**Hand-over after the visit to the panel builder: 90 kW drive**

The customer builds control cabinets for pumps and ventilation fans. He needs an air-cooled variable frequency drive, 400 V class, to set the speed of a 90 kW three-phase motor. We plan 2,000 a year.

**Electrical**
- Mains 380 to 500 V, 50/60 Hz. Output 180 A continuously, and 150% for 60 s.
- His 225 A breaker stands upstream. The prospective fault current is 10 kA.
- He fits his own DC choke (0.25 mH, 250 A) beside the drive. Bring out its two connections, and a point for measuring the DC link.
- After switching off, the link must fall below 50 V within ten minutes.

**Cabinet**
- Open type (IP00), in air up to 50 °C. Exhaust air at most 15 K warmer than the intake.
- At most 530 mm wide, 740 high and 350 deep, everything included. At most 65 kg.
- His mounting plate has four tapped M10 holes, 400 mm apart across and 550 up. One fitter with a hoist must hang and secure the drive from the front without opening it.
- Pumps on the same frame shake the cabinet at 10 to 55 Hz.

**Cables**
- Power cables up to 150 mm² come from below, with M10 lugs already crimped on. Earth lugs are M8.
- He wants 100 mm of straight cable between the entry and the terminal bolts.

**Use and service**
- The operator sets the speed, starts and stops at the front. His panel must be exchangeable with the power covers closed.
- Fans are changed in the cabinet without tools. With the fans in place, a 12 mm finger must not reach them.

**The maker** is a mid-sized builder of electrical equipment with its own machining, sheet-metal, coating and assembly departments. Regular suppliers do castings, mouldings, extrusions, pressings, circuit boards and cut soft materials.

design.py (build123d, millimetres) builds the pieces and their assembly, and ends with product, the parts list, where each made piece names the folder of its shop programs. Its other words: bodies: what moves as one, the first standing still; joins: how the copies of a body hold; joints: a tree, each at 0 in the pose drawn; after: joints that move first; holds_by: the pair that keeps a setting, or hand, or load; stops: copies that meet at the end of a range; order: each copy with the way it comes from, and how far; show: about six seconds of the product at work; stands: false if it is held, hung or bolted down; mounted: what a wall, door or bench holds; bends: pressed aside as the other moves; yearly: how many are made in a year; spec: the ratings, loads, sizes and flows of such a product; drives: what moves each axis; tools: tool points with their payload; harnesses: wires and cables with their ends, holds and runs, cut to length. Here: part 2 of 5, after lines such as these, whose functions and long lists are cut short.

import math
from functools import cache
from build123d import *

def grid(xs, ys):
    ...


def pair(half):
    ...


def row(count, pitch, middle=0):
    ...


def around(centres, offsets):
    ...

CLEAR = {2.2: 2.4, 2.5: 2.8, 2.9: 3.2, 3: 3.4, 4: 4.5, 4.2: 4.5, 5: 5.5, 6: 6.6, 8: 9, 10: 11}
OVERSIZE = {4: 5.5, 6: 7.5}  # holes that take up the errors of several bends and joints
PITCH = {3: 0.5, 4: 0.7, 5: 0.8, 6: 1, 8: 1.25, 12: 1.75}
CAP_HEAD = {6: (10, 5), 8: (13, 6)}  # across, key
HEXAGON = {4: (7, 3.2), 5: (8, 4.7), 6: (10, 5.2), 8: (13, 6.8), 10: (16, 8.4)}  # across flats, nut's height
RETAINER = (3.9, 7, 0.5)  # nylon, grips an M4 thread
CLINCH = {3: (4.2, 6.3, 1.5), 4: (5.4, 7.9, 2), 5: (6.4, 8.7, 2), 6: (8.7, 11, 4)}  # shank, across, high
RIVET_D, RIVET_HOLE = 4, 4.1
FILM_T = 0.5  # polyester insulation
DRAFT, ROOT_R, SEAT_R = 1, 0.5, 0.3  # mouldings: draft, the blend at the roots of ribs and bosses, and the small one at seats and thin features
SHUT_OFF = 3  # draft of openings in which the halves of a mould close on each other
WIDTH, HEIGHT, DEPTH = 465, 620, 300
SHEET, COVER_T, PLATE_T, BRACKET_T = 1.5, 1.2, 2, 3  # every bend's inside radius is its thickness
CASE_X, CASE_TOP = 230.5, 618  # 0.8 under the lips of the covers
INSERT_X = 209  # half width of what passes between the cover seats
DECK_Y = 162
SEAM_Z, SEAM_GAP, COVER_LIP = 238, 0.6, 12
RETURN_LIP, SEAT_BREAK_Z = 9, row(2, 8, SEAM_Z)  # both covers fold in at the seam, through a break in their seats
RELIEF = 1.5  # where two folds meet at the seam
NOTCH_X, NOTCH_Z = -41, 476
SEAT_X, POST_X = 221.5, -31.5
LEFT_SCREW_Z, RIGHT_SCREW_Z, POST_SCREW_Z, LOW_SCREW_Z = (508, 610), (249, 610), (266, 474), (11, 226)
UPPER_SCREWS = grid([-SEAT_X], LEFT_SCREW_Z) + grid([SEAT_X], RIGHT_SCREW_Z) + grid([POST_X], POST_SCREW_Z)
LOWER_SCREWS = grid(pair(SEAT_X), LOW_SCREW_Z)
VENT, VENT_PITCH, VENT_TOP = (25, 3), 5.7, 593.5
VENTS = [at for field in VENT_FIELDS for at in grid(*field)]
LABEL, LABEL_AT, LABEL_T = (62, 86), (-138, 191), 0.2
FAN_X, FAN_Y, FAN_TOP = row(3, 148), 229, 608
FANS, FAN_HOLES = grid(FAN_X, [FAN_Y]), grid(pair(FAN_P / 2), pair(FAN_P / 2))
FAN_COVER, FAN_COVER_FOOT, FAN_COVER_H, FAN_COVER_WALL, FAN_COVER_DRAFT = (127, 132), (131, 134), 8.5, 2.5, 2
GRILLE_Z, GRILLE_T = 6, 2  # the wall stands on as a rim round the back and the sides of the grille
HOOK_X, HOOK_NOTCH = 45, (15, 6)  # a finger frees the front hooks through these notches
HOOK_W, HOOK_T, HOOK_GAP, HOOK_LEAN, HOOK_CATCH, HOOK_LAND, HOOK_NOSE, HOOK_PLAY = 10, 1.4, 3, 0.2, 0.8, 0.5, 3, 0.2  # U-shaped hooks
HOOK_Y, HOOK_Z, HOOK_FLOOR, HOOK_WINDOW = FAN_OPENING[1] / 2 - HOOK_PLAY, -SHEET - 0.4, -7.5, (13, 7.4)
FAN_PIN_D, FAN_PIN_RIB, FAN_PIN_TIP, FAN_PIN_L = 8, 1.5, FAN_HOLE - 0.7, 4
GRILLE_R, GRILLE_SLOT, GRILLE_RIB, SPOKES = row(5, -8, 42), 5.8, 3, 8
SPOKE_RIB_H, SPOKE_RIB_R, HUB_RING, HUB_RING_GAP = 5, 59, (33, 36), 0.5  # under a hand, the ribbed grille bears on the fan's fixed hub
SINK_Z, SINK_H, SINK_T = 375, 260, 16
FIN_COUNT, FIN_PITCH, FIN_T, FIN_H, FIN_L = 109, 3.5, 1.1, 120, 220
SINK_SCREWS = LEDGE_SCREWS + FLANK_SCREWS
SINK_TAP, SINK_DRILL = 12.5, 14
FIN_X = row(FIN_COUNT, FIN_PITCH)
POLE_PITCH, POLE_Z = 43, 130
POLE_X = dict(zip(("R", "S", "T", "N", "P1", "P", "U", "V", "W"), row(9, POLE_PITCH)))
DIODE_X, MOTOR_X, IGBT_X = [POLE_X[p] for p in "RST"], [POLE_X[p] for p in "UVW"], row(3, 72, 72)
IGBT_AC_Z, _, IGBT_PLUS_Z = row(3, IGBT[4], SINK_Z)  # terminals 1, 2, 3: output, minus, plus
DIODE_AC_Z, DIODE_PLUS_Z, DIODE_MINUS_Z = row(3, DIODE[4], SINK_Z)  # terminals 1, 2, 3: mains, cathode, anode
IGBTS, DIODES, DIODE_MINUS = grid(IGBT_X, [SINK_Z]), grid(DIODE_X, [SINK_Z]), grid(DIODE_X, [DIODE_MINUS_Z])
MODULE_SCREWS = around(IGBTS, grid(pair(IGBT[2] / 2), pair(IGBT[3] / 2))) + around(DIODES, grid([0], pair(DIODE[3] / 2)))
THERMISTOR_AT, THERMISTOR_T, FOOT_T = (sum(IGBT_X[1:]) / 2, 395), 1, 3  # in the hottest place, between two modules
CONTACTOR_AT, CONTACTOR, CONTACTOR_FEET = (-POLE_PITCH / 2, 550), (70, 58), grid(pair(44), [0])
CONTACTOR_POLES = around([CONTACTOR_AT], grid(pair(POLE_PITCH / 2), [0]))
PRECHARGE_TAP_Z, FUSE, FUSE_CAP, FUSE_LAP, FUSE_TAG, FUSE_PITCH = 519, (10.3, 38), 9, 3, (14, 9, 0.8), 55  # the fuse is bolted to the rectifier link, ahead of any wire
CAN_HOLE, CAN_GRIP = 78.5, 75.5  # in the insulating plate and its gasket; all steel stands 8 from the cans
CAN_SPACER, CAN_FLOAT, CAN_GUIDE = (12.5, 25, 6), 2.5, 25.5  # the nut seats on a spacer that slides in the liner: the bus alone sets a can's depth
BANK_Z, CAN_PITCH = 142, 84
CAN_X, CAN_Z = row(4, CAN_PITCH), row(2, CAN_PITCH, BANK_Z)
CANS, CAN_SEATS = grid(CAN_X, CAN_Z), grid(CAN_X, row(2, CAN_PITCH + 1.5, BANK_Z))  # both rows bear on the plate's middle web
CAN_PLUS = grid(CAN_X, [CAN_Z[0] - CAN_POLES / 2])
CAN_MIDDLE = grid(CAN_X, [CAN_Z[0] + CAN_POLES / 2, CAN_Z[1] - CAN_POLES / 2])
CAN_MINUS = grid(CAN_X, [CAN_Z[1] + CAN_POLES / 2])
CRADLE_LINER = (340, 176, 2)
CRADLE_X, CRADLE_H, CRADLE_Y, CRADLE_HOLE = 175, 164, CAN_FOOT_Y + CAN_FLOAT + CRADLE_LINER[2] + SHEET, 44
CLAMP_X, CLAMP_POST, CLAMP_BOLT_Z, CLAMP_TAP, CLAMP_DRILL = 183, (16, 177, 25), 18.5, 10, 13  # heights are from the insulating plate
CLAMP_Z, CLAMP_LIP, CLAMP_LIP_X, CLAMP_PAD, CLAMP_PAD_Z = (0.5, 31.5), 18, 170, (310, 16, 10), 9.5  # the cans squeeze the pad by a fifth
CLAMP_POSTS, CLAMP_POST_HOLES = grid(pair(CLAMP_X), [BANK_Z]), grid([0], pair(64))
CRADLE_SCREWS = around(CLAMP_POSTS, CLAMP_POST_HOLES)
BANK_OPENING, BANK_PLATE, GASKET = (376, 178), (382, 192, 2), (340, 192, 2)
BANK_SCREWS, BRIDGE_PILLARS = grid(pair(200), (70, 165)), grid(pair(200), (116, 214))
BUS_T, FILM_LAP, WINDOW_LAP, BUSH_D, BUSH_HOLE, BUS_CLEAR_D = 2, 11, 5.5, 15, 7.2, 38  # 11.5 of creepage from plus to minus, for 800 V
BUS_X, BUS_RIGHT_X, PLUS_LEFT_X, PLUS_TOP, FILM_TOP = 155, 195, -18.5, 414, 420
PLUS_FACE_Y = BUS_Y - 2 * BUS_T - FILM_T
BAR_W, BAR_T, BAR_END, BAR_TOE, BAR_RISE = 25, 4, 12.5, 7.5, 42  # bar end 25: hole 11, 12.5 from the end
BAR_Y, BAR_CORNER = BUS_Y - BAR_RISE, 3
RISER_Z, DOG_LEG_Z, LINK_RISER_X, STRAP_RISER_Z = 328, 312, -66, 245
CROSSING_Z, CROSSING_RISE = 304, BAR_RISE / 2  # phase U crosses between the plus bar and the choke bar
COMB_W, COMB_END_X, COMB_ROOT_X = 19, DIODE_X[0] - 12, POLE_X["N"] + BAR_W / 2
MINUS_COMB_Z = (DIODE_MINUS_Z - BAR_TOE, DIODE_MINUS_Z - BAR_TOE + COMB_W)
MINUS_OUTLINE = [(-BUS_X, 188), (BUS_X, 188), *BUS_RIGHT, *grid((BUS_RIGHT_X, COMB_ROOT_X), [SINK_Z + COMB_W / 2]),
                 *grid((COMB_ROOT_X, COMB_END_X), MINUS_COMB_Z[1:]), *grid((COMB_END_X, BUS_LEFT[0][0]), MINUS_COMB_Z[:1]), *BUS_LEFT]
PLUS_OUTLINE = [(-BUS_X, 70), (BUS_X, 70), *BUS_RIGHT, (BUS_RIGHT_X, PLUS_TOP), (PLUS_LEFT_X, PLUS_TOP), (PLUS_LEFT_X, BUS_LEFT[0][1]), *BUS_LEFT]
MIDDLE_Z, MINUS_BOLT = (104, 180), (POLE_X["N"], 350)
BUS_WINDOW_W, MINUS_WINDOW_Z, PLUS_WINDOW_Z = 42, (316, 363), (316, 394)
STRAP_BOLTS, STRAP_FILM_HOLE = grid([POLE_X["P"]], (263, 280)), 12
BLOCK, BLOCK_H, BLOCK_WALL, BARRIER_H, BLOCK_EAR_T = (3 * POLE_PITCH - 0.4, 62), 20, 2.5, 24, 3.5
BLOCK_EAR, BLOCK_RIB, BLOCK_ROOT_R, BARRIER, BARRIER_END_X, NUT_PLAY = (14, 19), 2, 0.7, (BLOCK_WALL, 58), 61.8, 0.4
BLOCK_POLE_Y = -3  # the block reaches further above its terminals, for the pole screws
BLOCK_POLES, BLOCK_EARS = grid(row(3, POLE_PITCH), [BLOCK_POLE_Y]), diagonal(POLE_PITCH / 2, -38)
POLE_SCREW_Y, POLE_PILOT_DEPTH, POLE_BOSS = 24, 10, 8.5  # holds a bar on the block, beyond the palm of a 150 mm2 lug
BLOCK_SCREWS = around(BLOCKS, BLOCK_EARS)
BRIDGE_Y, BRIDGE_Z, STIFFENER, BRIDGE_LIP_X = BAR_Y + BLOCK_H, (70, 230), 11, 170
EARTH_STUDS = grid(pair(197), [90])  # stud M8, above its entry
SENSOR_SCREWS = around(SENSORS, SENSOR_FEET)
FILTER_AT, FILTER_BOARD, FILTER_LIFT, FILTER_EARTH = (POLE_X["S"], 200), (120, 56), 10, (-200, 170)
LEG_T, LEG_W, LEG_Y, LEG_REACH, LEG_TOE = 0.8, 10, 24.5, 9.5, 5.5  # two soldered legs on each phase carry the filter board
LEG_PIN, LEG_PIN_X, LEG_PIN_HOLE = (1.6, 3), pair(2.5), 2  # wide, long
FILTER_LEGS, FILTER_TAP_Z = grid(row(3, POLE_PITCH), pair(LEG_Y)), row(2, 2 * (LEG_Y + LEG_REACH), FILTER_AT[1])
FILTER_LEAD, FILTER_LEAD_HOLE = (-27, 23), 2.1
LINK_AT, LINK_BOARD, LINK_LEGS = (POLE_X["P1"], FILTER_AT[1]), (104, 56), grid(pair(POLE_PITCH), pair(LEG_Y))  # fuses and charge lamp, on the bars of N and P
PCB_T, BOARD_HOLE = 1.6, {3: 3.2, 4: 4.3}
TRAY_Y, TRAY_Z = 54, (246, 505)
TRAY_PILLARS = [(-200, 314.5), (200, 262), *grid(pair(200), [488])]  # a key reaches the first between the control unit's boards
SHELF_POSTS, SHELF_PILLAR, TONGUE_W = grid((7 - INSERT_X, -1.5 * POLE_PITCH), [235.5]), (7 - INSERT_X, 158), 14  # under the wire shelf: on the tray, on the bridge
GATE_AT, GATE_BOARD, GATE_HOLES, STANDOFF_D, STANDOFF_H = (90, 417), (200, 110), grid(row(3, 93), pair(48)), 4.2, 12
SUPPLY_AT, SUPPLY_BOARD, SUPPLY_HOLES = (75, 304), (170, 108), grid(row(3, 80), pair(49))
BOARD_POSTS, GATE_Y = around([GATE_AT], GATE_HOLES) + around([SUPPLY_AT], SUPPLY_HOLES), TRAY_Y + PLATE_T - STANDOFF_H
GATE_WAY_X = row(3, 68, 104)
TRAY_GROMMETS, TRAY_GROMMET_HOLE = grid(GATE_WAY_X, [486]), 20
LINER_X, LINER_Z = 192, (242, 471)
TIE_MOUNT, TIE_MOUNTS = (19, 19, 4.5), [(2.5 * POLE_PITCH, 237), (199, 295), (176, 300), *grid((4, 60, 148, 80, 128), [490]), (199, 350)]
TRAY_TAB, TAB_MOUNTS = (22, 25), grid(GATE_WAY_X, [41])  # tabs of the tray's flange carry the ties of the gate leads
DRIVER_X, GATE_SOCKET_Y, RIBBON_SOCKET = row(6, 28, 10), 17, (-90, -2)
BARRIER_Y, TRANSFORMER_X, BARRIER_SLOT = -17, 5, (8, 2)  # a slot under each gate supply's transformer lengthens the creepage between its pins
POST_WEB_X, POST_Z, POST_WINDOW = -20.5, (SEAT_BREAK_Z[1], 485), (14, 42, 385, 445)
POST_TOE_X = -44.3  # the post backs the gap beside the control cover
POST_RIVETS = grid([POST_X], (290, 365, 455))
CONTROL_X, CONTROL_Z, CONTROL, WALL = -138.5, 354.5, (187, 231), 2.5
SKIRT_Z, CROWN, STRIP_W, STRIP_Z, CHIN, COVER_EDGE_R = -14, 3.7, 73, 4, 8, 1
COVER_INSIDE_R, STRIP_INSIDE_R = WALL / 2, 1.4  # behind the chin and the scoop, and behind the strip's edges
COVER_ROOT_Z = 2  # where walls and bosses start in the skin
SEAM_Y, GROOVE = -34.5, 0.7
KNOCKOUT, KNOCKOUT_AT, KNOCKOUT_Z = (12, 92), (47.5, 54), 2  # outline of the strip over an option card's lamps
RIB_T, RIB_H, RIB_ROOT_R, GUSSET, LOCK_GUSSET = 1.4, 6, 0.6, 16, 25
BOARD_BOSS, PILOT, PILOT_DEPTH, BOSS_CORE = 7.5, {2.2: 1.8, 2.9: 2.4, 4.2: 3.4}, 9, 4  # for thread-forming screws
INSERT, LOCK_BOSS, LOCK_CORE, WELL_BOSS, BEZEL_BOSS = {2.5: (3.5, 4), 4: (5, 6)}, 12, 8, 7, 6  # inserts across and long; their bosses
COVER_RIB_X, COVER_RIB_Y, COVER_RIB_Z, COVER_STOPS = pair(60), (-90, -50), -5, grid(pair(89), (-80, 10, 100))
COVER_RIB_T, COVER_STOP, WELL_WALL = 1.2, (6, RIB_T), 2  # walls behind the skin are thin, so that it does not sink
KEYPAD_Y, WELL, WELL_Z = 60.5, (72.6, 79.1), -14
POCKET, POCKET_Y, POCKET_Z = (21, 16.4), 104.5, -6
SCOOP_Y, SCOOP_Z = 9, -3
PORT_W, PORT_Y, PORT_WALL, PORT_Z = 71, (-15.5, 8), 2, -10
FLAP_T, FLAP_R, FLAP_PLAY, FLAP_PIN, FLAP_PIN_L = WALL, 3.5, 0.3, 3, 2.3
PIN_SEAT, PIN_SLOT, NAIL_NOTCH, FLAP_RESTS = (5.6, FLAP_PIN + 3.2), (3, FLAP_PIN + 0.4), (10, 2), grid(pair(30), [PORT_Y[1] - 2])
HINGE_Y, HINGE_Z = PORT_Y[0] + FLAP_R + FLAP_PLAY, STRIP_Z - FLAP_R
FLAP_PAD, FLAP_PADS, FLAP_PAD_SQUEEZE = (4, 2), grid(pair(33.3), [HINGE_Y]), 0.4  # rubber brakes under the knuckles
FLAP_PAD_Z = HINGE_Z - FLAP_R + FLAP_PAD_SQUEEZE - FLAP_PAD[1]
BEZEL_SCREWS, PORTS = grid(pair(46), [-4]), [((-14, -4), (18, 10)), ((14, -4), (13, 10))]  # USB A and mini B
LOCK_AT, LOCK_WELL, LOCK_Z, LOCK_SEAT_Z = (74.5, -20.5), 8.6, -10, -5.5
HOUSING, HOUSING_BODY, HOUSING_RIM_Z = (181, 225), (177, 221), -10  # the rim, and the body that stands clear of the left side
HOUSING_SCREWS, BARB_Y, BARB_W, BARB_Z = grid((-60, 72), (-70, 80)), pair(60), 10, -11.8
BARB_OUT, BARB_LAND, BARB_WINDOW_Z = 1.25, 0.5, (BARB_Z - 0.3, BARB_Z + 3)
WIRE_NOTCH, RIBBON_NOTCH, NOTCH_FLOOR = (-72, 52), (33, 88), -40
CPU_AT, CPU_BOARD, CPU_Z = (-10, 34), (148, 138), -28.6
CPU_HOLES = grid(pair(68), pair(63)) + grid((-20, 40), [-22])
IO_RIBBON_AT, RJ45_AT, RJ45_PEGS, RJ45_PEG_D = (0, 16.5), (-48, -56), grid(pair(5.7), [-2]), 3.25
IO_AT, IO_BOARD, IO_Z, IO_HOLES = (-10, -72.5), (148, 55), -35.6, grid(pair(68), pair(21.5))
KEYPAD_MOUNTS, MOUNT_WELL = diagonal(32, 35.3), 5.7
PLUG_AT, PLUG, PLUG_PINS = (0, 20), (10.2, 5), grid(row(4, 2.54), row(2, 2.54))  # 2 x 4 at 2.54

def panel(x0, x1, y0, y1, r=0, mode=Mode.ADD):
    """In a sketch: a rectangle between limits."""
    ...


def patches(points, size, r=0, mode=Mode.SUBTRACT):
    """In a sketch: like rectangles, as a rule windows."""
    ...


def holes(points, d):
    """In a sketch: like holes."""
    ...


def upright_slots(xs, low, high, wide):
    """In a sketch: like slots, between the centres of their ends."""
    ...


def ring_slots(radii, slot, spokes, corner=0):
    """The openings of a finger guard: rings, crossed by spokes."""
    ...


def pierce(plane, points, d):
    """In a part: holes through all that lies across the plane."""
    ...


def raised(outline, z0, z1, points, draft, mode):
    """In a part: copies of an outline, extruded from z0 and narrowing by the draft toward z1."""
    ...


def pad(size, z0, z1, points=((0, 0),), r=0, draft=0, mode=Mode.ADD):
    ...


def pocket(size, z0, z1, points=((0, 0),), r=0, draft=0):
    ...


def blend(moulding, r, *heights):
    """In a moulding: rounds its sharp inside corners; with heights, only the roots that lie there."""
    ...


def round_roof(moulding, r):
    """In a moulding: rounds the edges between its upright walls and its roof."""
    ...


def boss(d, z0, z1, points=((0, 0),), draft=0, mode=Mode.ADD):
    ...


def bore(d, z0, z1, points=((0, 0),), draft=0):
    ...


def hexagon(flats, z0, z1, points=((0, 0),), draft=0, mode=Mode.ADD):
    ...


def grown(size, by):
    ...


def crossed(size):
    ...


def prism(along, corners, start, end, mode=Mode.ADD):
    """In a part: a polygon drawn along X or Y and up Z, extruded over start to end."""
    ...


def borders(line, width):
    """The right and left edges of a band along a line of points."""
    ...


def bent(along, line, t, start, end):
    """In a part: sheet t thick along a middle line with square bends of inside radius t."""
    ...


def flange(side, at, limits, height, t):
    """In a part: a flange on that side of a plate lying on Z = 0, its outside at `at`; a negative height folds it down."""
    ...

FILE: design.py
# ======== Covers

COVER_X = WIDTH / 2 - 2 * COVER_T  # where the side bends begin
RETURN_X = COVER_X - RELIEF


def make_upper_cover():
    foot, head = SEAM_Z + SEAM_GAP / 2, HEIGHT - 2 * COVER_T
    with BuildPart() as cover:
        with BuildSketch():
            panel(-COVER_X, COVER_X, foot + 2 * COVER_T, head)
            panel(-COVER_X, NOTCH_X, foot, NOTCH_Z, mode=Mode.SUBTRACT)
            holes(UPPER_SCREWS, OVERSIZE[4])
        extrude(amount=COVER_T)
        flange("-X", -WIDTH / 2, (NOTCH_Z, head), -COVER_LIP, COVER_T)
        flange("+X", WIDTH / 2, (foot, head), -COVER_LIP, COVER_T)
        flange("+Y", HEIGHT, pair(COVER_X), -COVER_LIP, COVER_T)
        pad((WIDTH, COVER_T), -COVER_T, COVER_T - COVER_LIP, [(0, HEIGHT - COVER_T / 2)])  # the top lip runs on over the corners
        flange("-Y", foot, (NOTCH_X, RETURN_X), -RETURN_LIP, COVER_T)
        pocket((RELIEF, 4 * COVER_T), 0, COVER_T, [(RETURN_X + RELIEF / 2, foot)])
        with BuildSketch():
            with Locations(*VENTS):
                SlotOverall(*VENT)
        extrude(amount=COVER_T, mode=Mode.SUBTRACT)
    return cover.part


def make_terminal_cover():
    head = SEAM_Z - SEAM_GAP / 2
    with BuildPart() as cover:
        with BuildSketch():
            panel(-COVER_X, COVER_X, 0, head - 2 * COVER_T)
            holes(LOWER_SCREWS, OVERSIZE[4])
        extrude(amount=COVER_T)
        flange("-X", -WIDTH / 2, (0, head), -COVER_LIP, COVER_T)
        flange("+X", WIDTH / 2, (0, head), -COVER_LIP, COVER_T)
        flange("+Y", head, pair(RETURN_X), -RETURN_LIP, COVER_T)
        pocket((RELIEF, 4 * COVER_T), 0, COVER_T, grid(pair(RETURN_X + RELIEF / 2), [head]))
    return cover.part


def make_warning_label():
    with BuildPart() as label:
        pad(LABEL, 0, LABEL_T, r=2)
    return label.part


@cache
def hook_windows():
    """The openings in a fan cover round the tabs of its hooks, and the notches before the front ones."""
    with BuildPart(mode=Mode.PRIVATE) as windows:
        pad(HOOK_WINDOW, FAN_COVER_H, HOOK_Z, grid(pair(HOOK_X), pair(HOOK_Y - HOOK_T)), r=0.8, draft=SHUT_OFF)
        pad(HOOK_NOTCH, FAN_COVER_H, GRILLE_T, grid(pair(HOOK_X), [-HOOK_Y - HOOK_NOTCH[1] / 2]), r=0.8, draft=SHUT_OFF)
    return windows.part


def fan_hook():
    """A U that hangs from the fan cover: its free leg catches under the top panel and ends in a tab for the finger."""
    free, fixed, foot = HOOK_Y - HOOK_T, HOOK_Y - HOOK_T - HOOK_GAP, HOOK_FLOOR - HOOK_T
    catch = HOOK_Y + HOOK_PLAY + HOOK_CATCH
    with BuildPart(mode=Mode.PRIVATE) as hook:
        with BuildSketch(Plane.YZ) as section:
            Polygon((fixed - HOOK_T, GRILLE_Z), (fixed - HOOK_T + HOOK_LEAN, foot), (HOOK_Y - HOOK_LEAN / 2, foot), (HOOK_Y, HOOK_Z - HOOK_NOSE),
                    (catch, HOOK_Z - HOOK_LAND), (catch, HOOK_Z), (HOOK_Y, HOOK_Z), (HOOK_Y - HOOK_LEAN / 2, GRILLE_Z), (free, GRILLE_Z),
                    (free - HOOK_LEAN, HOOK_FLOOR), (fixed + HOOK_LEAN, HOOK_FLOOR), (fixed, GRILLE_Z), align=None)
            outside, inside = section.vertices().group_by(Axis.Y)[:2]
            fillet(outside, 1 + HOOK_T)
            fillet([section.vertices().sort_by_distance(corner)[0] for corner in inside], 1)
        extrude(amount=HOOK_W / 2, both=True)
    return hook.part


@cache
def fan_pin():
    """A ribbed pin under the fan cover: its tip locates the fan, its shoulder holds it down."""
    root, shoulder = GRILLE_Z - GRILLE_T, FAN_TOP - CASE_TOP
    with BuildPart(mode=Mode.PRIVATE) as pin:
        boss(FAN_PIN_D, root, shoulder, draft=DRAFT)
        boss(FAN_PIN_TIP, shoulder, shoulder - FAN_PIN_L, draft=5 * DRAFT)
        blend(pin, SEAT_R)
        with BuildSketch() as cross:
            for rib in crossed((FAN_PIN_D + 2, FAN_PIN_RIB)):
                Rectangle(*rib)
            fillet(cross.vertices().sort_by_distance((0, 0, 0))[:4], SEAT_R)
        raised(cross.sketch, root, shoulder - FAN_PIN_L, [(0, 0)], DRAFT / 2, Mode.INTERSECT)
    return pin.part


@cache
def make_fan_cover():
    ceiling, room, rib_start = GRILLE_Z - GRILLE_T, grown(FAN_COVER, -FAN_COVER_WALL), sum(HUB_RING) / 4
    grille, pin, hook = ring_slots(GRILLE_R, GRILLE_SLOT, SPOKES, 1), fan_pin(), fan_hook()
    ring_z = FAN_TOP - CASE_TOP + HUB_RING_GAP
    with BuildPart() as rib:
        pad((SPOKE_RIB_R - rib_start, RIB_T), ceiling, ceiling - SPOKE_RIB_H, [((SPOKE_RIB_R + rib_start) / 2, 0)], draft=DRAFT / 2)
    with BuildPart() as cover:
        pad(FAN_COVER, 0, FAN_COVER_H, r=4, draft=FAN_COVER_DRAFT)
        pad(FAN_COVER_FOOT, 0, GRILLE_T, r=3, draft=DRAFT)
        pocket((room[0], 2 * room[1]), FAN_COVER_H, GRILLE_Z, [(0, -room[1] / 2)], r=1.5, draft=FAN_COVER_DRAFT)
        pocket(room, 0, ceiling, r=1.5, draft=FAN_COVER_DRAFT)
        boss(HUB_RING[1], ceiling, ring_z, draft=DRAFT)
        bore(HUB_RING[0], ring_z, ceiling, draft=DRAFT)
        with PolarLocations(0, SPOKES):
            add(rib.part)
        with Locations(*FAN_HOLES):
            add(pin)
        blend(cover, ROOT_R, ceiling, GRILLE_Z, GRILLE_T)
        add(hook_windows(), mode=Mode.SUBTRACT)
        with Locations(*[Location((x, 0, 0), (0, 0, turn)) for x in pair(HOOK_X) for turn in (0, 180)]):
            add(hook)
        blend(cover, ROOT_R, ceiling)
        extrude(grille, amount=FAN_COVER_H, mode=Mode.SUBTRACT)
    return cover.part


# ======== Power stage

def on_sink(points):
    return around([(0, -SINK_Z)], points)


def make_heat_sink():
    with BuildPart() as sink:
        with BuildSketch():
            Rectangle(2 * INSERT_X, SINK_H)
            holes(on_sink(SINK_SCREWS), CLEAR[6])
            holes(on_sink(TRAY_PILLARS), 6)
        extrude(amount=SINK_T)
        pad((FIN_T, FIN_L), 0, -FIN_H, grid(FIN_X, [0]))
        for m, points in ((6, MODULE_SCREWS), (4, [THERMISTOR_AT])):  # sink 62 and sink 34
            bore(m, SINK_T, SINK_T - SINK_TAP, on_sink(points))
            bore(m - PITCH[m], SINK_T, SINK_T - SINK_DRILL, on_sink(points))
    return sink.part


def on_bank(points):
    return around([(0, -BANK_Z)], points)


def make_capacitor_cradle():
    floor, ear, leg = SHEET / 2, CRADLE_Y - DECK_Y + SHEET / 2, CRADLE_X - SHEET / 2
    with BuildPart() as cradle:
        bent("X", [(-INSERT_X, ear), (-leg, ear), (-leg, floor), (leg, floor), (leg, ear), (INSERT_X, ear)], SHEET, *pair(CRADLE_H / 2))
        pierce(Plane.XY, on_bank(CANS), CRADLE_HOLE)
        pierce(Plane.XY, on_bank(CRADLE_SCREWS), CLEAR[4])
        pierce(Plane.XY, on_bank(BANK_SCREWS + BRIDGE_PILLARS), OVERSIZE[6])
    return cradle.part


def make_cradle_liner():
    with BuildPart() as liner:
        with BuildSketch():
            RectangleRounded(*CRADLE_LINER[:2], 3)
            holes(on_bank(CANS), CAN_GUIDE)
        extrude(amount=CRADLE_LINER[2])
    return liner.part


def make_capacitor_plate():
    with BuildPart() as plate:
        with BuildSketch():
            RectangleRounded(*BANK_PLATE[:2], 5)
            holes(on_bank(CAN_SEATS), CAN_HOLE)
            holes(on_bank(CRADLE_SCREWS), CLEAR[4])
        extrude(amount=BANK_PLATE[2])
    return plate.part


def make_capacitor_gasket():
    with BuildPart() as gasket:
        with BuildSketch():
            RectangleRounded(*GASKET[:2], 10)
            holes(on_bank(CANS), CAN_GRIP)
        extrude(amount=GASKET[2])
    return gasket.part


# The blind threads of a clamp post: size, mouth and the way in
CLAMP_TAPS = ([(4, (x, y, 0), (0, 0, 1)) for x, y in CLAMP_POST_HOLES]
              + [(5, (0, end * CLAMP_POST[1] / 2, CLAMP_BOLT_Z), (0, -end, 0)) for end in pair(1)])


@cache
def make_clamp_post():
    with BuildPart() as post:
        pad(CLAMP_POST, 0, CLAMP_POST[2])
        for m, mouth, way in CLAMP_TAPS:
            with Locations(Plane(mouth, z_dir=way)):
                bore(m, 0, CLAMP_TAP)
                bore(m - PITCH[m], 0, CLAMP_DRILL)
    return post.part


@cache
def make_clamp_bar():
    with BuildPart() as bar:
        with BuildSketch():
            panel(*pair(CLAMP_X + CLAMP_POST[0] / 2), CLAMP_Z[0], CLAMP_Z[1] - 2 * PLATE_T, 3)
            holes(grid(pair(CLAMP_X), [CLAMP_BOLT_Z]), CLEAR[5])
        extrude(amount=PLATE_T)
        flange("+Y", CLAMP_Z[1], pair(CLAMP_LIP_X), CLAMP_LIP, PLATE_T)
    return bar.part


@cache
def make_clamp_pad():
    with BuildPart() as strip:
        pad(CLAMP_PAD, 0, CLAMP_PAD[2], r=3)
    return strip.part


def bus_windows(lap=0):
    """In a sketch: the windows through which the motor bars rise."""
    patches(grid(IGBT_X, [sum(MINUS_WINDOW_Z) / 2]), grown((BUS_WINDOW_W, MINUS_WINDOW_Z[1] - MINUS_WINDOW_Z[0]), -lap), 3)


def make_minus_plate():
    with BuildPart() as plate:
        with BuildSketch() as outline:
            Polygon(*MINUS_OUTLINE, align=None)
            fillet(outline.vertices(), 3)
            bus_windows()
            upright_slots([POLE_X["P"]], *(z for _, z in STRAP_BOLTS), STRAP_FILM_HOLE + 2 * FILM_LAP)
            holes(CAN_MINUS + IGBTS + DIODE_MINUS, OVERSIZE[6])
            holes([MINUS_BOLT], CLINCH[6][0])
        extrude(amount=BUS_T)
    return plate.part


def make_midpoint_plate():
    with BuildPart() as plate:
        with BuildSketch():
            panel(*pair(BUS_X), *MIDDLE_Z, 3)
            holes(CAN_MIDDLE, OVERSIZE[6])
        extrude(amount=BUS_T)
    return plate.part


IGBT_PLUS = grid(IGBT_X, [IGBT_PLUS_Z])


def make_bus_film():
    with BuildPart() as film:
        with BuildSketch() as outline:
            Polygon(*PLUS_OUTLINE, align=None)
            offset(amount=FILM_LAP, kind=Kind.INTERSECTION)
            panel(*pair(INSERT_X), FILM_TOP, HEIGHT, mode=Mode.SUBTRACT)  # clear of the gate pins
            fillet(outline.vertices(), 3)
            bus_windows(WINDOW_LAP)
            holes(STRAP_BOLTS, STRAP_FILM_HOLE)
            holes(CAN_PLUS + CAN_MIDDLE + CAN_MINUS + IGBTS + IGBT_PLUS, BUSH_D + 0.5)
        extrude(amount=FILM_T)
    return film.part


def make_plus_plate():
    arch_z = PLUS_WINDOW_Z[1] - BUS_WINDOW_W / 2
    with BuildSketch() as window:  # arches round a module's minus terminal
        panel(*pair(BUS_WINDOW_W / 2), PLUS_WINDOW_Z[0], arch_z)
        fillet(window.vertices().group_by(Axis.Y)[0], 3)
        with Locations((0, arch_z)):
            Circle(BUS_WINDOW_W / 2)
    with BuildPart() as plate:
        with BuildSketch() as outline:
            Polygon(*PLUS_OUTLINE, align=None)
            panel(PLUS_LEFT_X, IGBT_X[0], *PLUS_WINDOW_Z, mode=Mode.SUBTRACT)
            fillet(outline.vertices(), 3)
            with Locations(*grid(IGBT_X, [0])):
                add(window.sketch, mode=Mode.SUBTRACT)
            holes(CAN_PLUS + IGBT_PLUS, OVERSIZE[6])
            holes(CAN_MIDDLE[:len(CAN_X)], BUS_CLEAR_D)
            upright_slots(CAN_X, CAN_MIDDLE[-1][1], CAN_MINUS[0][1], BUS_CLEAR_D)
            holes(STRAP_BOLTS, CLINCH[6][0])
        extrude(amount=BUS_T)
    return plate.part


@cache
def make_contact_bush():
    with BuildPart() as bush:
        boss(BUSH_D, 0, BUS_T + FILM_T)
        bore(BUSH_HOLE, 0, BUS_T + FILM_T)
    return bush.part


def crank(foot, riser, head, rise, limits):
    """In a part: bar stock that lies on Z = 0 from foot, steps up at riser and runs on to head."""
    bent("Y", [(foot, BAR_T / 2), (riser, BAR_T / 2), (riser, rise + BAR_T / 2), (head, rise + BAR_T / 2)], BAR_T, *limits)


def round_ends(bar, *ends):
    """In a part: rounds the corners of a bar's first (0) or last (-1) end along an axis."""
    for axis, end in ends:
        fillet(bar.edges().filter_by(Axis.Z).group_by(axis)[end], BAR_CORNER)


def terminal_holes(x=0):
    """In a bar: the holes for its terminal's bolt and for the screw that holds it on the block."""
    pierce(Plane.XY, [(x, POLE_Z)], CLEAR[10])
    pierce(Plane.XY, [(x, POLE_Z + POLE_SCREW_Y)], CLEAR[4.2])


LOW_END, HIGH_END, LEFT_END = (Axis.Y, 0), (Axis.Y, -1), (Axis.X, 0)


@cache
def make_mains_bar():
    with BuildPart() as bar:
        crank(DIODE_AC_Z + BAR_TOE, RISER_Z, POLE_Z - BAR_END, BAR_RISE, pair(BAR_W / 2))
        round_ends(bar, LOW_END, HIGH_END)
        pierce(Plane.XY, [(0, DIODE_AC_Z)], CLEAR[6])
        pierce(Plane.XY, grid([0], FILTER_TAP_Z), 4)
        terminal_holes()
    return bar.part


def motor_bar(phase):
    """From an IGBT's output to its terminal, stepping sideways at 45 degrees."""
    step, foot, head = MOTOR_X[phase] - IGBT_X[phase], IGBT_AC_Z + BAR_TOE, POLE_Z - BAR_END
    with BuildPart() as bar:
        crank(foot, RISER_Z, head, BAR_RISE, (-BAR_W / 2, step + BAR_W / 2))
        right, left = borders([(0, foot), (0, DOG_LEG_Z), (step, DOG_LEG_Z - step), (step, head)], BAR_W)
        with BuildSketch():
            Polygon(*right, *left[::-1], align=None)
        extrude(amount=BAR_RISE + BAR_T, mode=Mode.INTERSECT)
        round_ends(bar, LOW_END, HIGH_END)
        pierce(Plane.XY, [(0, IGBT_AC_Z)], CLEAR[6])
        terminal_holes(step)
    return bar.part


def make_motor_bar_u():
    step, foot, head = MOTOR_X[0] - IGBT_X[0], IGBT_AC_Z + BAR_TOE, POLE_Z - BAR_END
    low, middle, high = (rise + BAR_T / 2 for rise in (0, CROSSING_RISE, BAR_RISE))
    right, left = borders([(0, foot), (0, CROSSING_Z), (step, CROSSING_Z), (step, head)], BAR_W)
    with BuildPart() as bar:
        bent("Y", [(foot, low), (RISER_Z, low), (RISER_Z, middle), (STRAP_RISER_Z, middle), (STRAP_RISER_Z, high), (head, high)], BAR_T, -BAR_W / 2, step + BAR_W / 2)
        with BuildSketch() as outline:
            Polygon(*right, *left[::-1], align=None)
            fillet(outline.vertices(), BAR_CORNER)
        extrude(amount=BAR_RISE + BAR_T, mode=Mode.INTERSECT)
        pierce(Plane.XY, [(0, IGBT_AC_Z)], CLEAR[6])
        terminal_holes(step)
    return bar.part


def make_motor_bar_v():
    return motor_bar(1)


def make_motor_bar_w():
    return motor_bar(2)


def make_minus_bar():
    lane = POLE_X["N"]
    with BuildPart() as bar:
        with BuildSketch():
            panel(COMB_END_X, lane, *MINUS_COMB_Z)
        extrude(amount=BAR_T)
        crank(MINUS_COMB_Z[1], RISER_Z, POLE_Z - BAR_END, BAR_RISE - BUS_T, row(2, BAR_W, lane))
        round_ends(bar, LOW_END, LEFT_END)
        pierce(Plane.XY, DIODE_MINUS + [MINUS_BOLT], CLEAR[6])
        pierce(Plane.XY, grid([lane], FILTER_TAP_Z), 4)
        terminal_holes(lane)
    return bar.part


def make_rectifier_link():
    lane, comb, low, high = POLE_X["N"], row(2, COMB_W, DIODE_PLUS_Z), BAR_T / 2, BAR_RISE + BAR_T / 2
    with BuildPart() as bar:
        bent("X", [(COMB_END_X, low), (LINK_RISER_X, low), (LINK_RISER_X, high), (lane, high)], BAR_T, *comb)
        with BuildSketch(Plane.XY.offset(BAR_RISE)):  # passes over the minus bar to the contactor
            panel(*row(2, BAR_W, lane), comb[0], CONTACTOR_AT[1] + BAR_END)
        extrude(amount=BAR_T)
        round_ends(bar, HIGH_END, LEFT_END)
        pierce(Plane.XY, DIODES, CLEAR[6])
        pierce(Plane.XY, CONTACTOR_POLES[:1], CLEAR[8])
        pierce(Plane.XY, [(lane, PRECHARGE_TAP_Z)], 4)
    return bar.part


def make_choke_bar():
    with BuildPart() as bar:
        with BuildSketch():
            panel(*pair(BAR_W / 2), POLE_Z - BAR_END, CONTACTOR_AT[1] + BAR_END)
            holes([(0, CONTACTOR_AT[1])], CLEAR[8])
            holes([(0, PRECHARGE_TAP_Z)], 4)
        extrude(amount=BAR_T)
        round_ends(bar, LOW_END, HIGH_END)
        terminal_holes()
    return bar.part


def make_plus_bar():
    with BuildPart() as bar:
        crank(STRAP_BOLTS[1][1] + BAR_END, STRAP_RISER_Z, POLE_Z - BAR_END, PLUS_FACE_Y - BAR_Y, pair(BAR_W / 2))
        round_ends(bar, LOW_END, HIGH_END)
        pierce(Plane.XY, [(0, z) for _, z in STRAP_BOLTS], CLEAR[6])
        pierce(Plane.XY, grid([0], FILTER_TAP_Z), 4)
        terminal_holes()
    return bar.part


def make_terminal_bridge():
    with BuildPart() as bridge:
        with BuildSketch():
            panel(*pair(INSERT_X), BRIDGE_Z[0] + 2 * PLATE_T, BRIDGE_Z[1] - 2 * PLATE_T)
            holes(BRIDGE_PILLARS, CLEAR[6])
            holes(BLOCK_SCREWS, CLINCH[5][0])
            holes(SENSOR_SCREWS, CLINCH[3][0])
            holes([FILTER_EARTH, SHELF_PILLAR], CLINCH[4][0])
            holes(EARTH_STUDS, 8)
        extrude(amount=PLATE_T)
        flange("-Y", BRIDGE_Z[0], pair(BRIDGE_LIP_X), STIFFENER, PLATE_T)
        flange("+Y", BRIDGE_Z[1], pair(INSERT_X), STIFFENER, PLATE_T)
    return bridge.part

@cache
def make_terminal_block():
    ceiling, (flats, nut_h) = BLOCK_H - BLOCK_WALL, HEXAGON[10]
    walls, (long, wide) = grid(pair(POLE_PITCH / 2), [0]), grown(BLOCK, -BLOCK_WALL / 2)
    screws = around(BLOCK_POLES, [(0, POLE_SCREW_Y)])
    with BuildPart() as block:
        pad(BLOCK, 0, BLOCK_H, r=1.5, draft=DRAFT)
        pad(BLOCK_EAR, 0, BLOCK_EAR_T, BLOCK_EARS, r=1.5, draft=DRAFT)
        pocket(grown(BLOCK, -BLOCK_WALL), 0, ceiling, r=1.5, draft=DRAFT)
        pad((BLOCK_RIB, wide), ceiling, 0, walls, draft=DRAFT / 2)
        pad((BLOCK_RIB, wide), ceiling, BLOCK_WALL, [(x, 0) for x, _ in BLOCK_POLES], draft=DRAFT / 2)  # ribs take the bolts' tightening torque
        pad((long, BLOCK_RIB), ceiling, BLOCK_WALL, [(0, BLOCK_POLE_Y)], draft=DRAFT / 2)
        hexagon(flats + NUT_PLAY + 2 * BLOCK_WALL, ceiling, ceiling - nut_h, BLOCK_POLES, DRAFT)
        boss(CLEAR[10] + 2 * BLOCK_WALL, ceiling, 0, BLOCK_POLES, DRAFT)
        boss(POLE_BOSS, ceiling, ceiling - POLE_PILOT_DEPTH, screws, DRAFT)
        pad(BARRIER, BLOCK_H, BLOCK_H + BARRIER_H, walls + grid(pair(BARRIER_END_X), [0]), r=1, draft=DRAFT)
        hexagon(flats + NUT_PLAY, BLOCK_H, BLOCK_H - nut_h, BLOCK_POLES, DRAFT / 2, Mode.SUBTRACT)  # ISO 4032 M10, captive under the bar
        bore(CLEAR[10] + NUT_PLAY, BLOCK_H, BLOCK_WALL, BLOCK_POLES, DRAFT / 2)
        bore(PILOT[4.2], BLOCK_H, BLOCK_H - POLE_PILOT_DEPTH, screws, DRAFT / 2)  # blind, since the screws are live
        blend(block, BLOCK_ROOT_R)
        bore(CLEAR[5], BLOCK_EAR_T, 0, BLOCK_EARS, DRAFT)
    return block.part


# ======== Board tray

TRAY_M4 = around([(CONTROL_X, CONTROL_Z)], HOUSING_SCREWS)


def make_board_tray():
    with BuildPart() as tray:
        with BuildSketch():
            panel(*pair(INSERT_X), TRAY_Z[0], TRAY_Z[1] - 2 * PLATE_T)
            for points, wide in ((SHELF_POSTS, TONGUE_W), (TIE_MOUNTS[:1], TIE_MOUNT[0] + 1)):
                patches([(x, TRAY_Z[0]) for x, _ in points], (wide, wide + 2 * (TRAY_Z[0] - points[0][1])), 3, Mode.ADD)
            holes(TRAY_PILLARS, CLEAR[6])
            holes(TRAY_M4 + SHELF_POSTS, CLINCH[4][0])
            holes(BOARD_POSTS, STANDOFF_D)
            holes(POST_RIVETS, RIVET_HOLE)
            holes(TRAY_GROMMETS, TRAY_GROMMET_HOLE)
        extrude(amount=PLATE_T)
        flange("+Y", TRAY_Z[1], pair(INSERT_X), STIFFENER, PLATE_T)
        pad((TRAY_TAB[0], PLATE_T), STIFFENER, TRAY_TAB[1], grid(GATE_WAY_X, [TRAY_Z[1] - PLATE_T / 2]))
        fillet(tray.edges().filter_by(Axis.Y).group_by(Axis.Z)[-1], PLATE_T)
    return tray.part


def make_tray_liner():
    with BuildPart() as liner:
        with BuildSketch():
            panel(*pair(LINER_X), *LINER_Z, r=3)
            holes(POST_RIVETS + TRAY_M4, 10)
        extrude(amount=FILM_T)
    return liner.part


def make_cover_post():
    web, foot, seat = POST_WEB_X - POST_X - SHEET / 2, SHEET / 2, TRAY_Y - COVER_T - SHEET / 2
    toe = POST_TOE_X - POST_X
    with BuildPart() as post:
        bent("X", [(toe, foot), (web, foot), (web, seat), (toe, seat)], SHEET, *POST_Z)
        bore(RIVET_HOLE, 0, SHEET, [(0, z) for _, z in POST_RIVETS])
        bore(CLINCH[4][0], seat - SHEET, seat + SHEET, grid([0], POST_SCREW_Z))
        with BuildSketch(Plane.YZ):  # the ribbon to the gate board passes here
            panel(*POST_WINDOW[2:], TRAY_Y - POST_WINDOW[1], TRAY_Y - POST_WINDOW[0], r=4)
        extrude(amount=web + SHEET, mode=Mode.SUBTRACT)
    return post.part


def bare_board(size, *drills, slots=()):
    """A board with its fixing holes and the larger holes of its parts, each as places and a diameter, and its insulating slots."""
    with BuildPart() as board:
        with BuildSketch():
            RectangleRounded(*size, 2)
            for points, d in drills:
                holes(points, d)
            for at in slots:
                with Locations(at):
                    SlotOverall(*BARRIER_SLOT, mode=Mode.SUBTRACT)
        extrude(amount=PCB_T)
    return board.part


def make_supply_board():
    return bare_board(SUPPLY_BOARD, (SUPPLY_HOLES, BOARD_HOLE[3]))


def make_gate_board():
    return bare_board(GATE_BOARD, (GATE_HOLES, BOARD_HOLE[3]), slots=[(x + TRANSFORMER_X, BARRIER_Y) for x in DRIVER_X])


def make_filter_board():
    return bare_board(FILTER_BOARD, (around(FILTER_LEGS, grid(LEG_PIN_X, [0])), LEG_PIN_HOLE), ([FILTER_LEAD], FILTER_LEAD_HOLE))


def make_link_board():
    return bare_board(LINK_BOARD, (around(LINK_LEGS, grid(LEG_PIN_X, [0])), LEG_PIN_HOLE))


@cache
def make_filter_leg():
    with BuildPart() as leg:
        bent("Y", [(-LEG_TOE, LEG_T / 2), (LEG_REACH, LEG_T / 2), (LEG_REACH, FILTER_LIFT)], LEG_T, *pair(LEG_W / 2))
        pad((LEG_PIN[0], LEG_T), FILTER_LIFT, FILTER_LIFT + LEG_PIN[1], grid(LEG_PIN_X, [LEG_REACH]))
        bore(CLEAR[4], 0, LEG_T)
    return leg.part


def make_control_board():
    return bare_board(CPU_BOARD, (CPU_HOLES, BOARD_HOLE[3]), (around([RJ45_AT], RJ45_PEGS), RJ45_PEG_D))


def make_terminal_board():
    return bare_board(IO_BOARD, (IO_HOLES, BOARD_HOLE[3]))


# ======== Control unit

CPU_SCREWS, IO_SCREWS = around([CPU_AT], CPU_HOLES), around([IO_AT], IO_HOLES)
WELL_INSERTS = around([(0, KEYPAD_Y)], KEYPAD_MOUNTS)
PORT, PORT_AT = (PORT_W, PORT_Y[1] - PORT_Y[0]), (0, sum(PORT_Y) / 2)
PIN_SEATS = grid(pair(PORT_W / 2 + 1), [HINGE_Y])


def insert_holes(m, z, points):
    """In a moulding: holes for heat-set inserts, with room under them for the melt."""
    bore(INSERT[m][0], z, z - INSERT[m][1] - 1.5, points)


@cache
def housing_notches():
    """The openings in the housing's wall for the control wires and for the ribbon."""
    with BuildPart(mode=Mode.PRIVATE) as notches:
        pad((WIRE_NOTCH[1] - WIRE_NOTCH[0], 12), HOUSING_RIM_Z, NOTCH_FLOOR, [(sum(WIRE_NOTCH) / 2, -HOUSING_BODY[1] / 2)], draft=SHUT_OFF)
        pad((12, RIBBON_NOTCH[1] - RIBBON_NOTCH[0]), HOUSING_RIM_Z, NOTCH_FLOOR, [(HOUSING_BODY[0] / 2, sum(RIBBON_NOTCH) / 2)], draft=SHUT_OFF)
    return notches.part


def make_control_housing():
    back, floor, side = -TRAY_Y, WALL - TRAY_Y, -HOUSING[0] / 2
    barb = [(side + 1, BARB_Z), (side + 1, HOUSING_RIM_Z), (side, HOUSING_RIM_Z), (side - BARB_OUT, BARB_Z + BARB_LAND), (side - BARB_OUT, BARB_Z)]
    with BuildPart() as housing:
        pad(HOUSING_BODY, BARB_Z, back, r=4, draft=DRAFT)
        fillet(housing.edges().group_by(Axis.Z)[0], 3)
        pad(HOUSING, BARB_Z, HOUSING_RIM_Z, r=4, draft=DRAFT)
        pocket(grown(HOUSING_BODY, -WALL), HOUSING_RIM_Z, floor, r=2.5, draft=DRAFT)
        pad((HOUSING_BODY[0] - 2 * WALL, RIB_T), floor, floor + RIB_H, grid([0], sorted({y for _, y in CPU_SCREWS})), draft=DRAFT / 2)
        for points, top, d, gussets in ((CPU_SCREWS, CPU_Z, BOARD_BOSS, [(RIB_T, GUSSET)]), (IO_SCREWS, IO_Z, BOARD_BOSS, crossed((RIB_T, GUSSET))),
                                        ([LOCK_AT], LOCK_Z, LOCK_BOSS, crossed((RIB_T, LOCK_GUSSET)))):
            boss(d, floor, top, points, DRAFT)
            for gusset in gussets:
                pad(gusset, floor, (floor + top) / 2, points, draft=DRAFT / 2)
        blend(housing, RIB_ROOT_R)
        for points, top in ((CPU_SCREWS, CPU_Z), (IO_SCREWS, IO_Z)):
            bore(PILOT[2.9], top, top - PILOT_DEPTH, points, DRAFT / 2)
            bore(BOSS_CORE, back, top - PILOT_DEPTH - 2, points, DRAFT)
        insert_holes(4, LOCK_Z, [LOCK_AT])
        bore(LOCK_CORE, back, LOCK_Z - 10, [LOCK_AT], DRAFT)
        bore(CLEAR[4], back, floor, HOUSING_SCREWS)
        bore(CAP_HEAD[6][0] + 2, back, floor, around([(-CONTROL_X, -CONTROL_Z)], TRAY_PILLARS[:1]))  # clears a screw of the tray
        add(housing_notches(), mode=Mode.SUBTRACT)
        for y in BARB_Y:
            prism("X", barb, *row(2, BARB_W, y))
    return housing.part


@cache
def crowned(inset):
    """The control cover's outside, or with an inset the room within it."""
    half, chin, strip = CONTROL[0] / 2, -CONTROL[1] / 2 + inset * math.sqrt(2), STRIP_Z - inset
    with BuildPart() as body:
        pad(grown(CONTROL, -inset), SKIRT_Z, STRIP_Z + 1, r=1.5, draft=DRAFT)
        with BuildSketch(Plane.XZ) as section:
            with BuildLine():
                ThreePointArc((-half, -inset), (0, CROWN - inset), (half, -inset))
                Polyline((half, -inset), (half + 1, SKIRT_Z), (-half - 1, SKIRT_Z), (-half, -inset))
            make_face()
            Trapezoid(STRIP_W + 2 * strip - 1, strip, 45, align=(Align.CENTER, Align.MIN))
            if inset:
                fillet(section.vertices().filter_by(lambda corner: corner.Y > 0), STRIP_INSIDE_R)
        extrude(amount=CONTROL[1], both=True, mode=Mode.INTERSECT)
        prism("Y", [(chin + 2 * CHIN, STRIP_Z + CHIN), (chin - CHIN, STRIP_Z + CHIN), (chin - CHIN, STRIP_Z - 2 * CHIN)], -half, half, Mode.SUBTRACT)
        if inset:
            slope = body.faces().filter_by(Plane((0, 0, 0), z_dir=(0, -1, 1)))[0]
            walls = body.faces().filter_by(lambda face: abs(face.normal_at().Z) < 0.1).edges()
            fillet([edge for edge in slope.edges() if edge not in walls], COVER_INSIDE_R)
        round_roof(body, COVER_EDGE_R)
    return body.part


def cover_grooves():
    """The round-bottomed grooves in the control cover's face: the seam across the strip, and the outline of the knockout."""
    with BuildPart(mode=Mode.PRIVATE) as grooves:
        pad(KNOCKOUT, STRIP_Z, KNOCKOUT_Z, [KNOCKOUT_AT], r=1.5)
        pocket(grown(KNOCKOUT, -1), STRIP_Z, KNOCKOUT_Z, [KNOCKOUT_AT], r=0.5)
        fillet(grooves.edges().group_by(Axis.Z)[0], SEAT_R)
        with Locations((0, SEAM_Y, STRIP_Z)):
            Cylinder(GROOVE, STRIP_W + 2 * WALL, rotation=(0, 90, 0))
    return grooves.part


def make_control_cover():
    root, well_at, well_foot = COVER_ROOT_Z, [(0, KEYPAD_Y)], KEYPAD_Y - WELL[1] / 2
    mouth = grown(WELL, (STRIP_Z - WELL_Z) * math.tan(math.radians(DRAFT)))
    scoop_back, port_wall = [(SCOOP_Y - 1, root), (well_foot, SCOOP_Z - WALL), (well_foot, root)], PORT_Y[1] + PORT_WALL - 0.05  # less its draft
    with BuildPart() as room:
        add(crowned(WALL))
        pocket((CONTROL[0], COVER_RIB_T), root, COVER_RIB_Z, grid([0], COVER_RIB_Y), draft=DRAFT / 2)
        pocket((COVER_RIB_T, CONTROL[1]), root, COVER_RIB_Z, grid(COVER_RIB_X, [COVER_RIB_Y[0] + CONTROL[1] / 2]), draft=DRAFT / 2)
        pocket(COVER_STOP, 0, HOUSING_RIM_Z, COVER_STOPS, draft=DRAFT / 2)  # these ribs stand on the housing's rim
    with BuildPart() as cover:
        add(crowned(0))
        add(room.part, mode=Mode.SUBTRACT)
        pad(grown(mouth, WELL_WALL), root, WELL_Z - WALL, well_at, r=1.5 + WELL_WALL, draft=DRAFT)
        pad(grown(POCKET, WELL_WALL), root, POCKET_Z - WELL_WALL, [(0, POCKET_Y)], draft=DRAFT)
        pad(grown(PORT, PORT_WALL), root, PORT_Z, [PORT_AT], r=1.5, draft=DRAFT / 2)
        boss(BEZEL_BOSS, root, PORT_Z, BEZEL_SCREWS, DRAFT)
        boss(LOCK_WELL + 2 * WELL_WALL, 0, LOCK_Z, [LOCK_AT], DRAFT)
        pad(PIN_SEAT, root, PORT_Z, PIN_SEATS, r=0.8, draft=DRAFT / 2)
        blend(cover, ROOT_R)
        boss(WELL_BOSS, WELL_Z - WALL, WELL_Z - 7.5, WELL_INSERTS, DRAFT)
        prism("Y", scoop_back, *pair(STRIP_W / 2 + 1.2))
        fillet(cover.edges().sort_by_distance((0, *scoop_back[1]))[0], COVER_INSIDE_R)
        with BuildSketch(Plane.YZ) as cove:  # between the scoop and the port's wall
            Polygon(*scoop_back, align=None)
            panel(PORT_Y[1], port_wall, -root, root)
            fillet(cove.vertices().sort_by_distance((port_wall, root))[0], COVER_INSIDE_R)
        extrude(amount=PORT_W / 2, both=True)
        pocket(mouth, STRIP_Z, WELL_Z, well_at, r=1.5, draft=DRAFT)
        pocket(POCKET, STRIP_Z, POCKET_Z, [(0, POCKET_Y)], r=1, draft=DRAFT)
        blend(cover, ROOT_R, WELL_Z, WELL_Z - WALL, POCKET_Z)
        prism("Y", [(SCOOP_Y, STRIP_Z), (well_foot, SCOOP_Z), (well_foot + 2, SCOOP_Z), (well_foot + 2, STRIP_Z)], *pair(STRIP_W / 2), Mode.SUBTRACT)
        pocket(grown(PORT, 0.12), PORT_Z, STRIP_Z, [PORT_AT], r=0.6, draft=DRAFT / 2)
        pocket(PIN_SLOT, PORT_Z, HINGE_Z + FLAP_PIN / 2, PIN_SEATS, draft=DRAFT / 2)
        pocket(grown(PLUG, 1.5), WELL_Z, WELL_Z - WALL, around(well_at, [PLUG_AT]), r=1.5)
        insert_holes(2.5, WELL_Z, WELL_INSERTS)
        bore(PILOT[2.9], PORT_Z, 0.5, BEZEL_SCREWS, DRAFT / 2)
        bore(LOCK_WELL + 0.2, CROWN, LOCK_SEAT_Z, [LOCK_AT], DRAFT / 2)
        bore(CLEAR[4], LOCK_Z, LOCK_SEAT_Z, [LOCK_AT])
        bore(RETAINER[1] + 1, LOCK_Z, LOCK_SEAT_Z - WALL, [LOCK_AT], DRAFT)
        blend(cover, SEAT_R, LOCK_SEAT_Z, LOCK_SEAT_Z - WALL)
        add(cover_grooves(), mode=Mode.SUBTRACT)
        pocket((3 * WALL, BARB_W + 1), *BARB_WINDOW_Z, grid([-CONTROL[0] / 2], BARB_Y))
    return cover.part


def make_port_flap():
    half = PORT_W / 2 - FLAP_PLAY
    with BuildPart() as flap:
        with BuildSketch(Plane.YZ):
            Circle(FLAP_R)
            Circle(FLAP_R - FLAP_T, mode=Mode.SUBTRACT)
            panel(-FLAP_R, 0, 0, FLAP_R, mode=Mode.INTERSECT)
            panel(0, PORT_Y[1] - FLAP_PLAY - HINGE_Y, FLAP_R - FLAP_T, FLAP_R)
        extrude(amount=half, both=True)
        with Locations(*[Location((x, 0, 0), (0, 90, 0)) for x in pair(half - FLAP_T / 2)]):
            Cylinder(FLAP_R, FLAP_T)
        with Locations(*[Location((x, 0, 0), (0, 90, 0)) for x in pair(half + FLAP_PIN_L / 2)]):
            Cylinder(FLAP_PIN / 2, FLAP_PIN_L)
        pocket(NAIL_NOTCH, FLAP_R, 0, [(0, PORT_Y[1] - FLAP_PLAY - HINGE_Y)])
    return flap.part


def make_port_bezel():
    with BuildPart() as bezel:
        with BuildSketch():
            patches([PORT_AT], (2 * BEZEL_SCREWS[1][0] + 10, PORT[1] + 2 * PORT_WALL), 3, Mode.ADD)
            holes(BEZEL_SCREWS, CLEAR[2.9])
            for at, size in PORTS:
                patches([at], size, 1)
        extrude(amount=-PORT_WALL)
        pad((2, FLAP_PIN), 0, HINGE_Z - FLAP_PIN / 2 - PORT_Z - 0.2, PIN_SEATS, draft=DRAFT / 2)  # keepers shut the flap's pins in
        boss(FLAP_PAD[0], 0, FLAP_PAD_Z - PORT_Z, FLAP_PADS, DRAFT / 2)
        pad((3, FLAP_PIN), 0, FLAP_PAD_Z - PORT_Z, grid(pair(PORT_W / 2), [HINGE_Y]), draft=DRAFT / 2)
        bore(2, -PORT_WALL, FLAP_PAD_Z - PORT_Z - PORT_WALL, FLAP_PADS, DRAFT)
        pad((5, 2), 0, STRIP_Z - FLAP_T - PORT_Z, FLAP_RESTS, draft=DRAFT / 2)
    return bezel.part
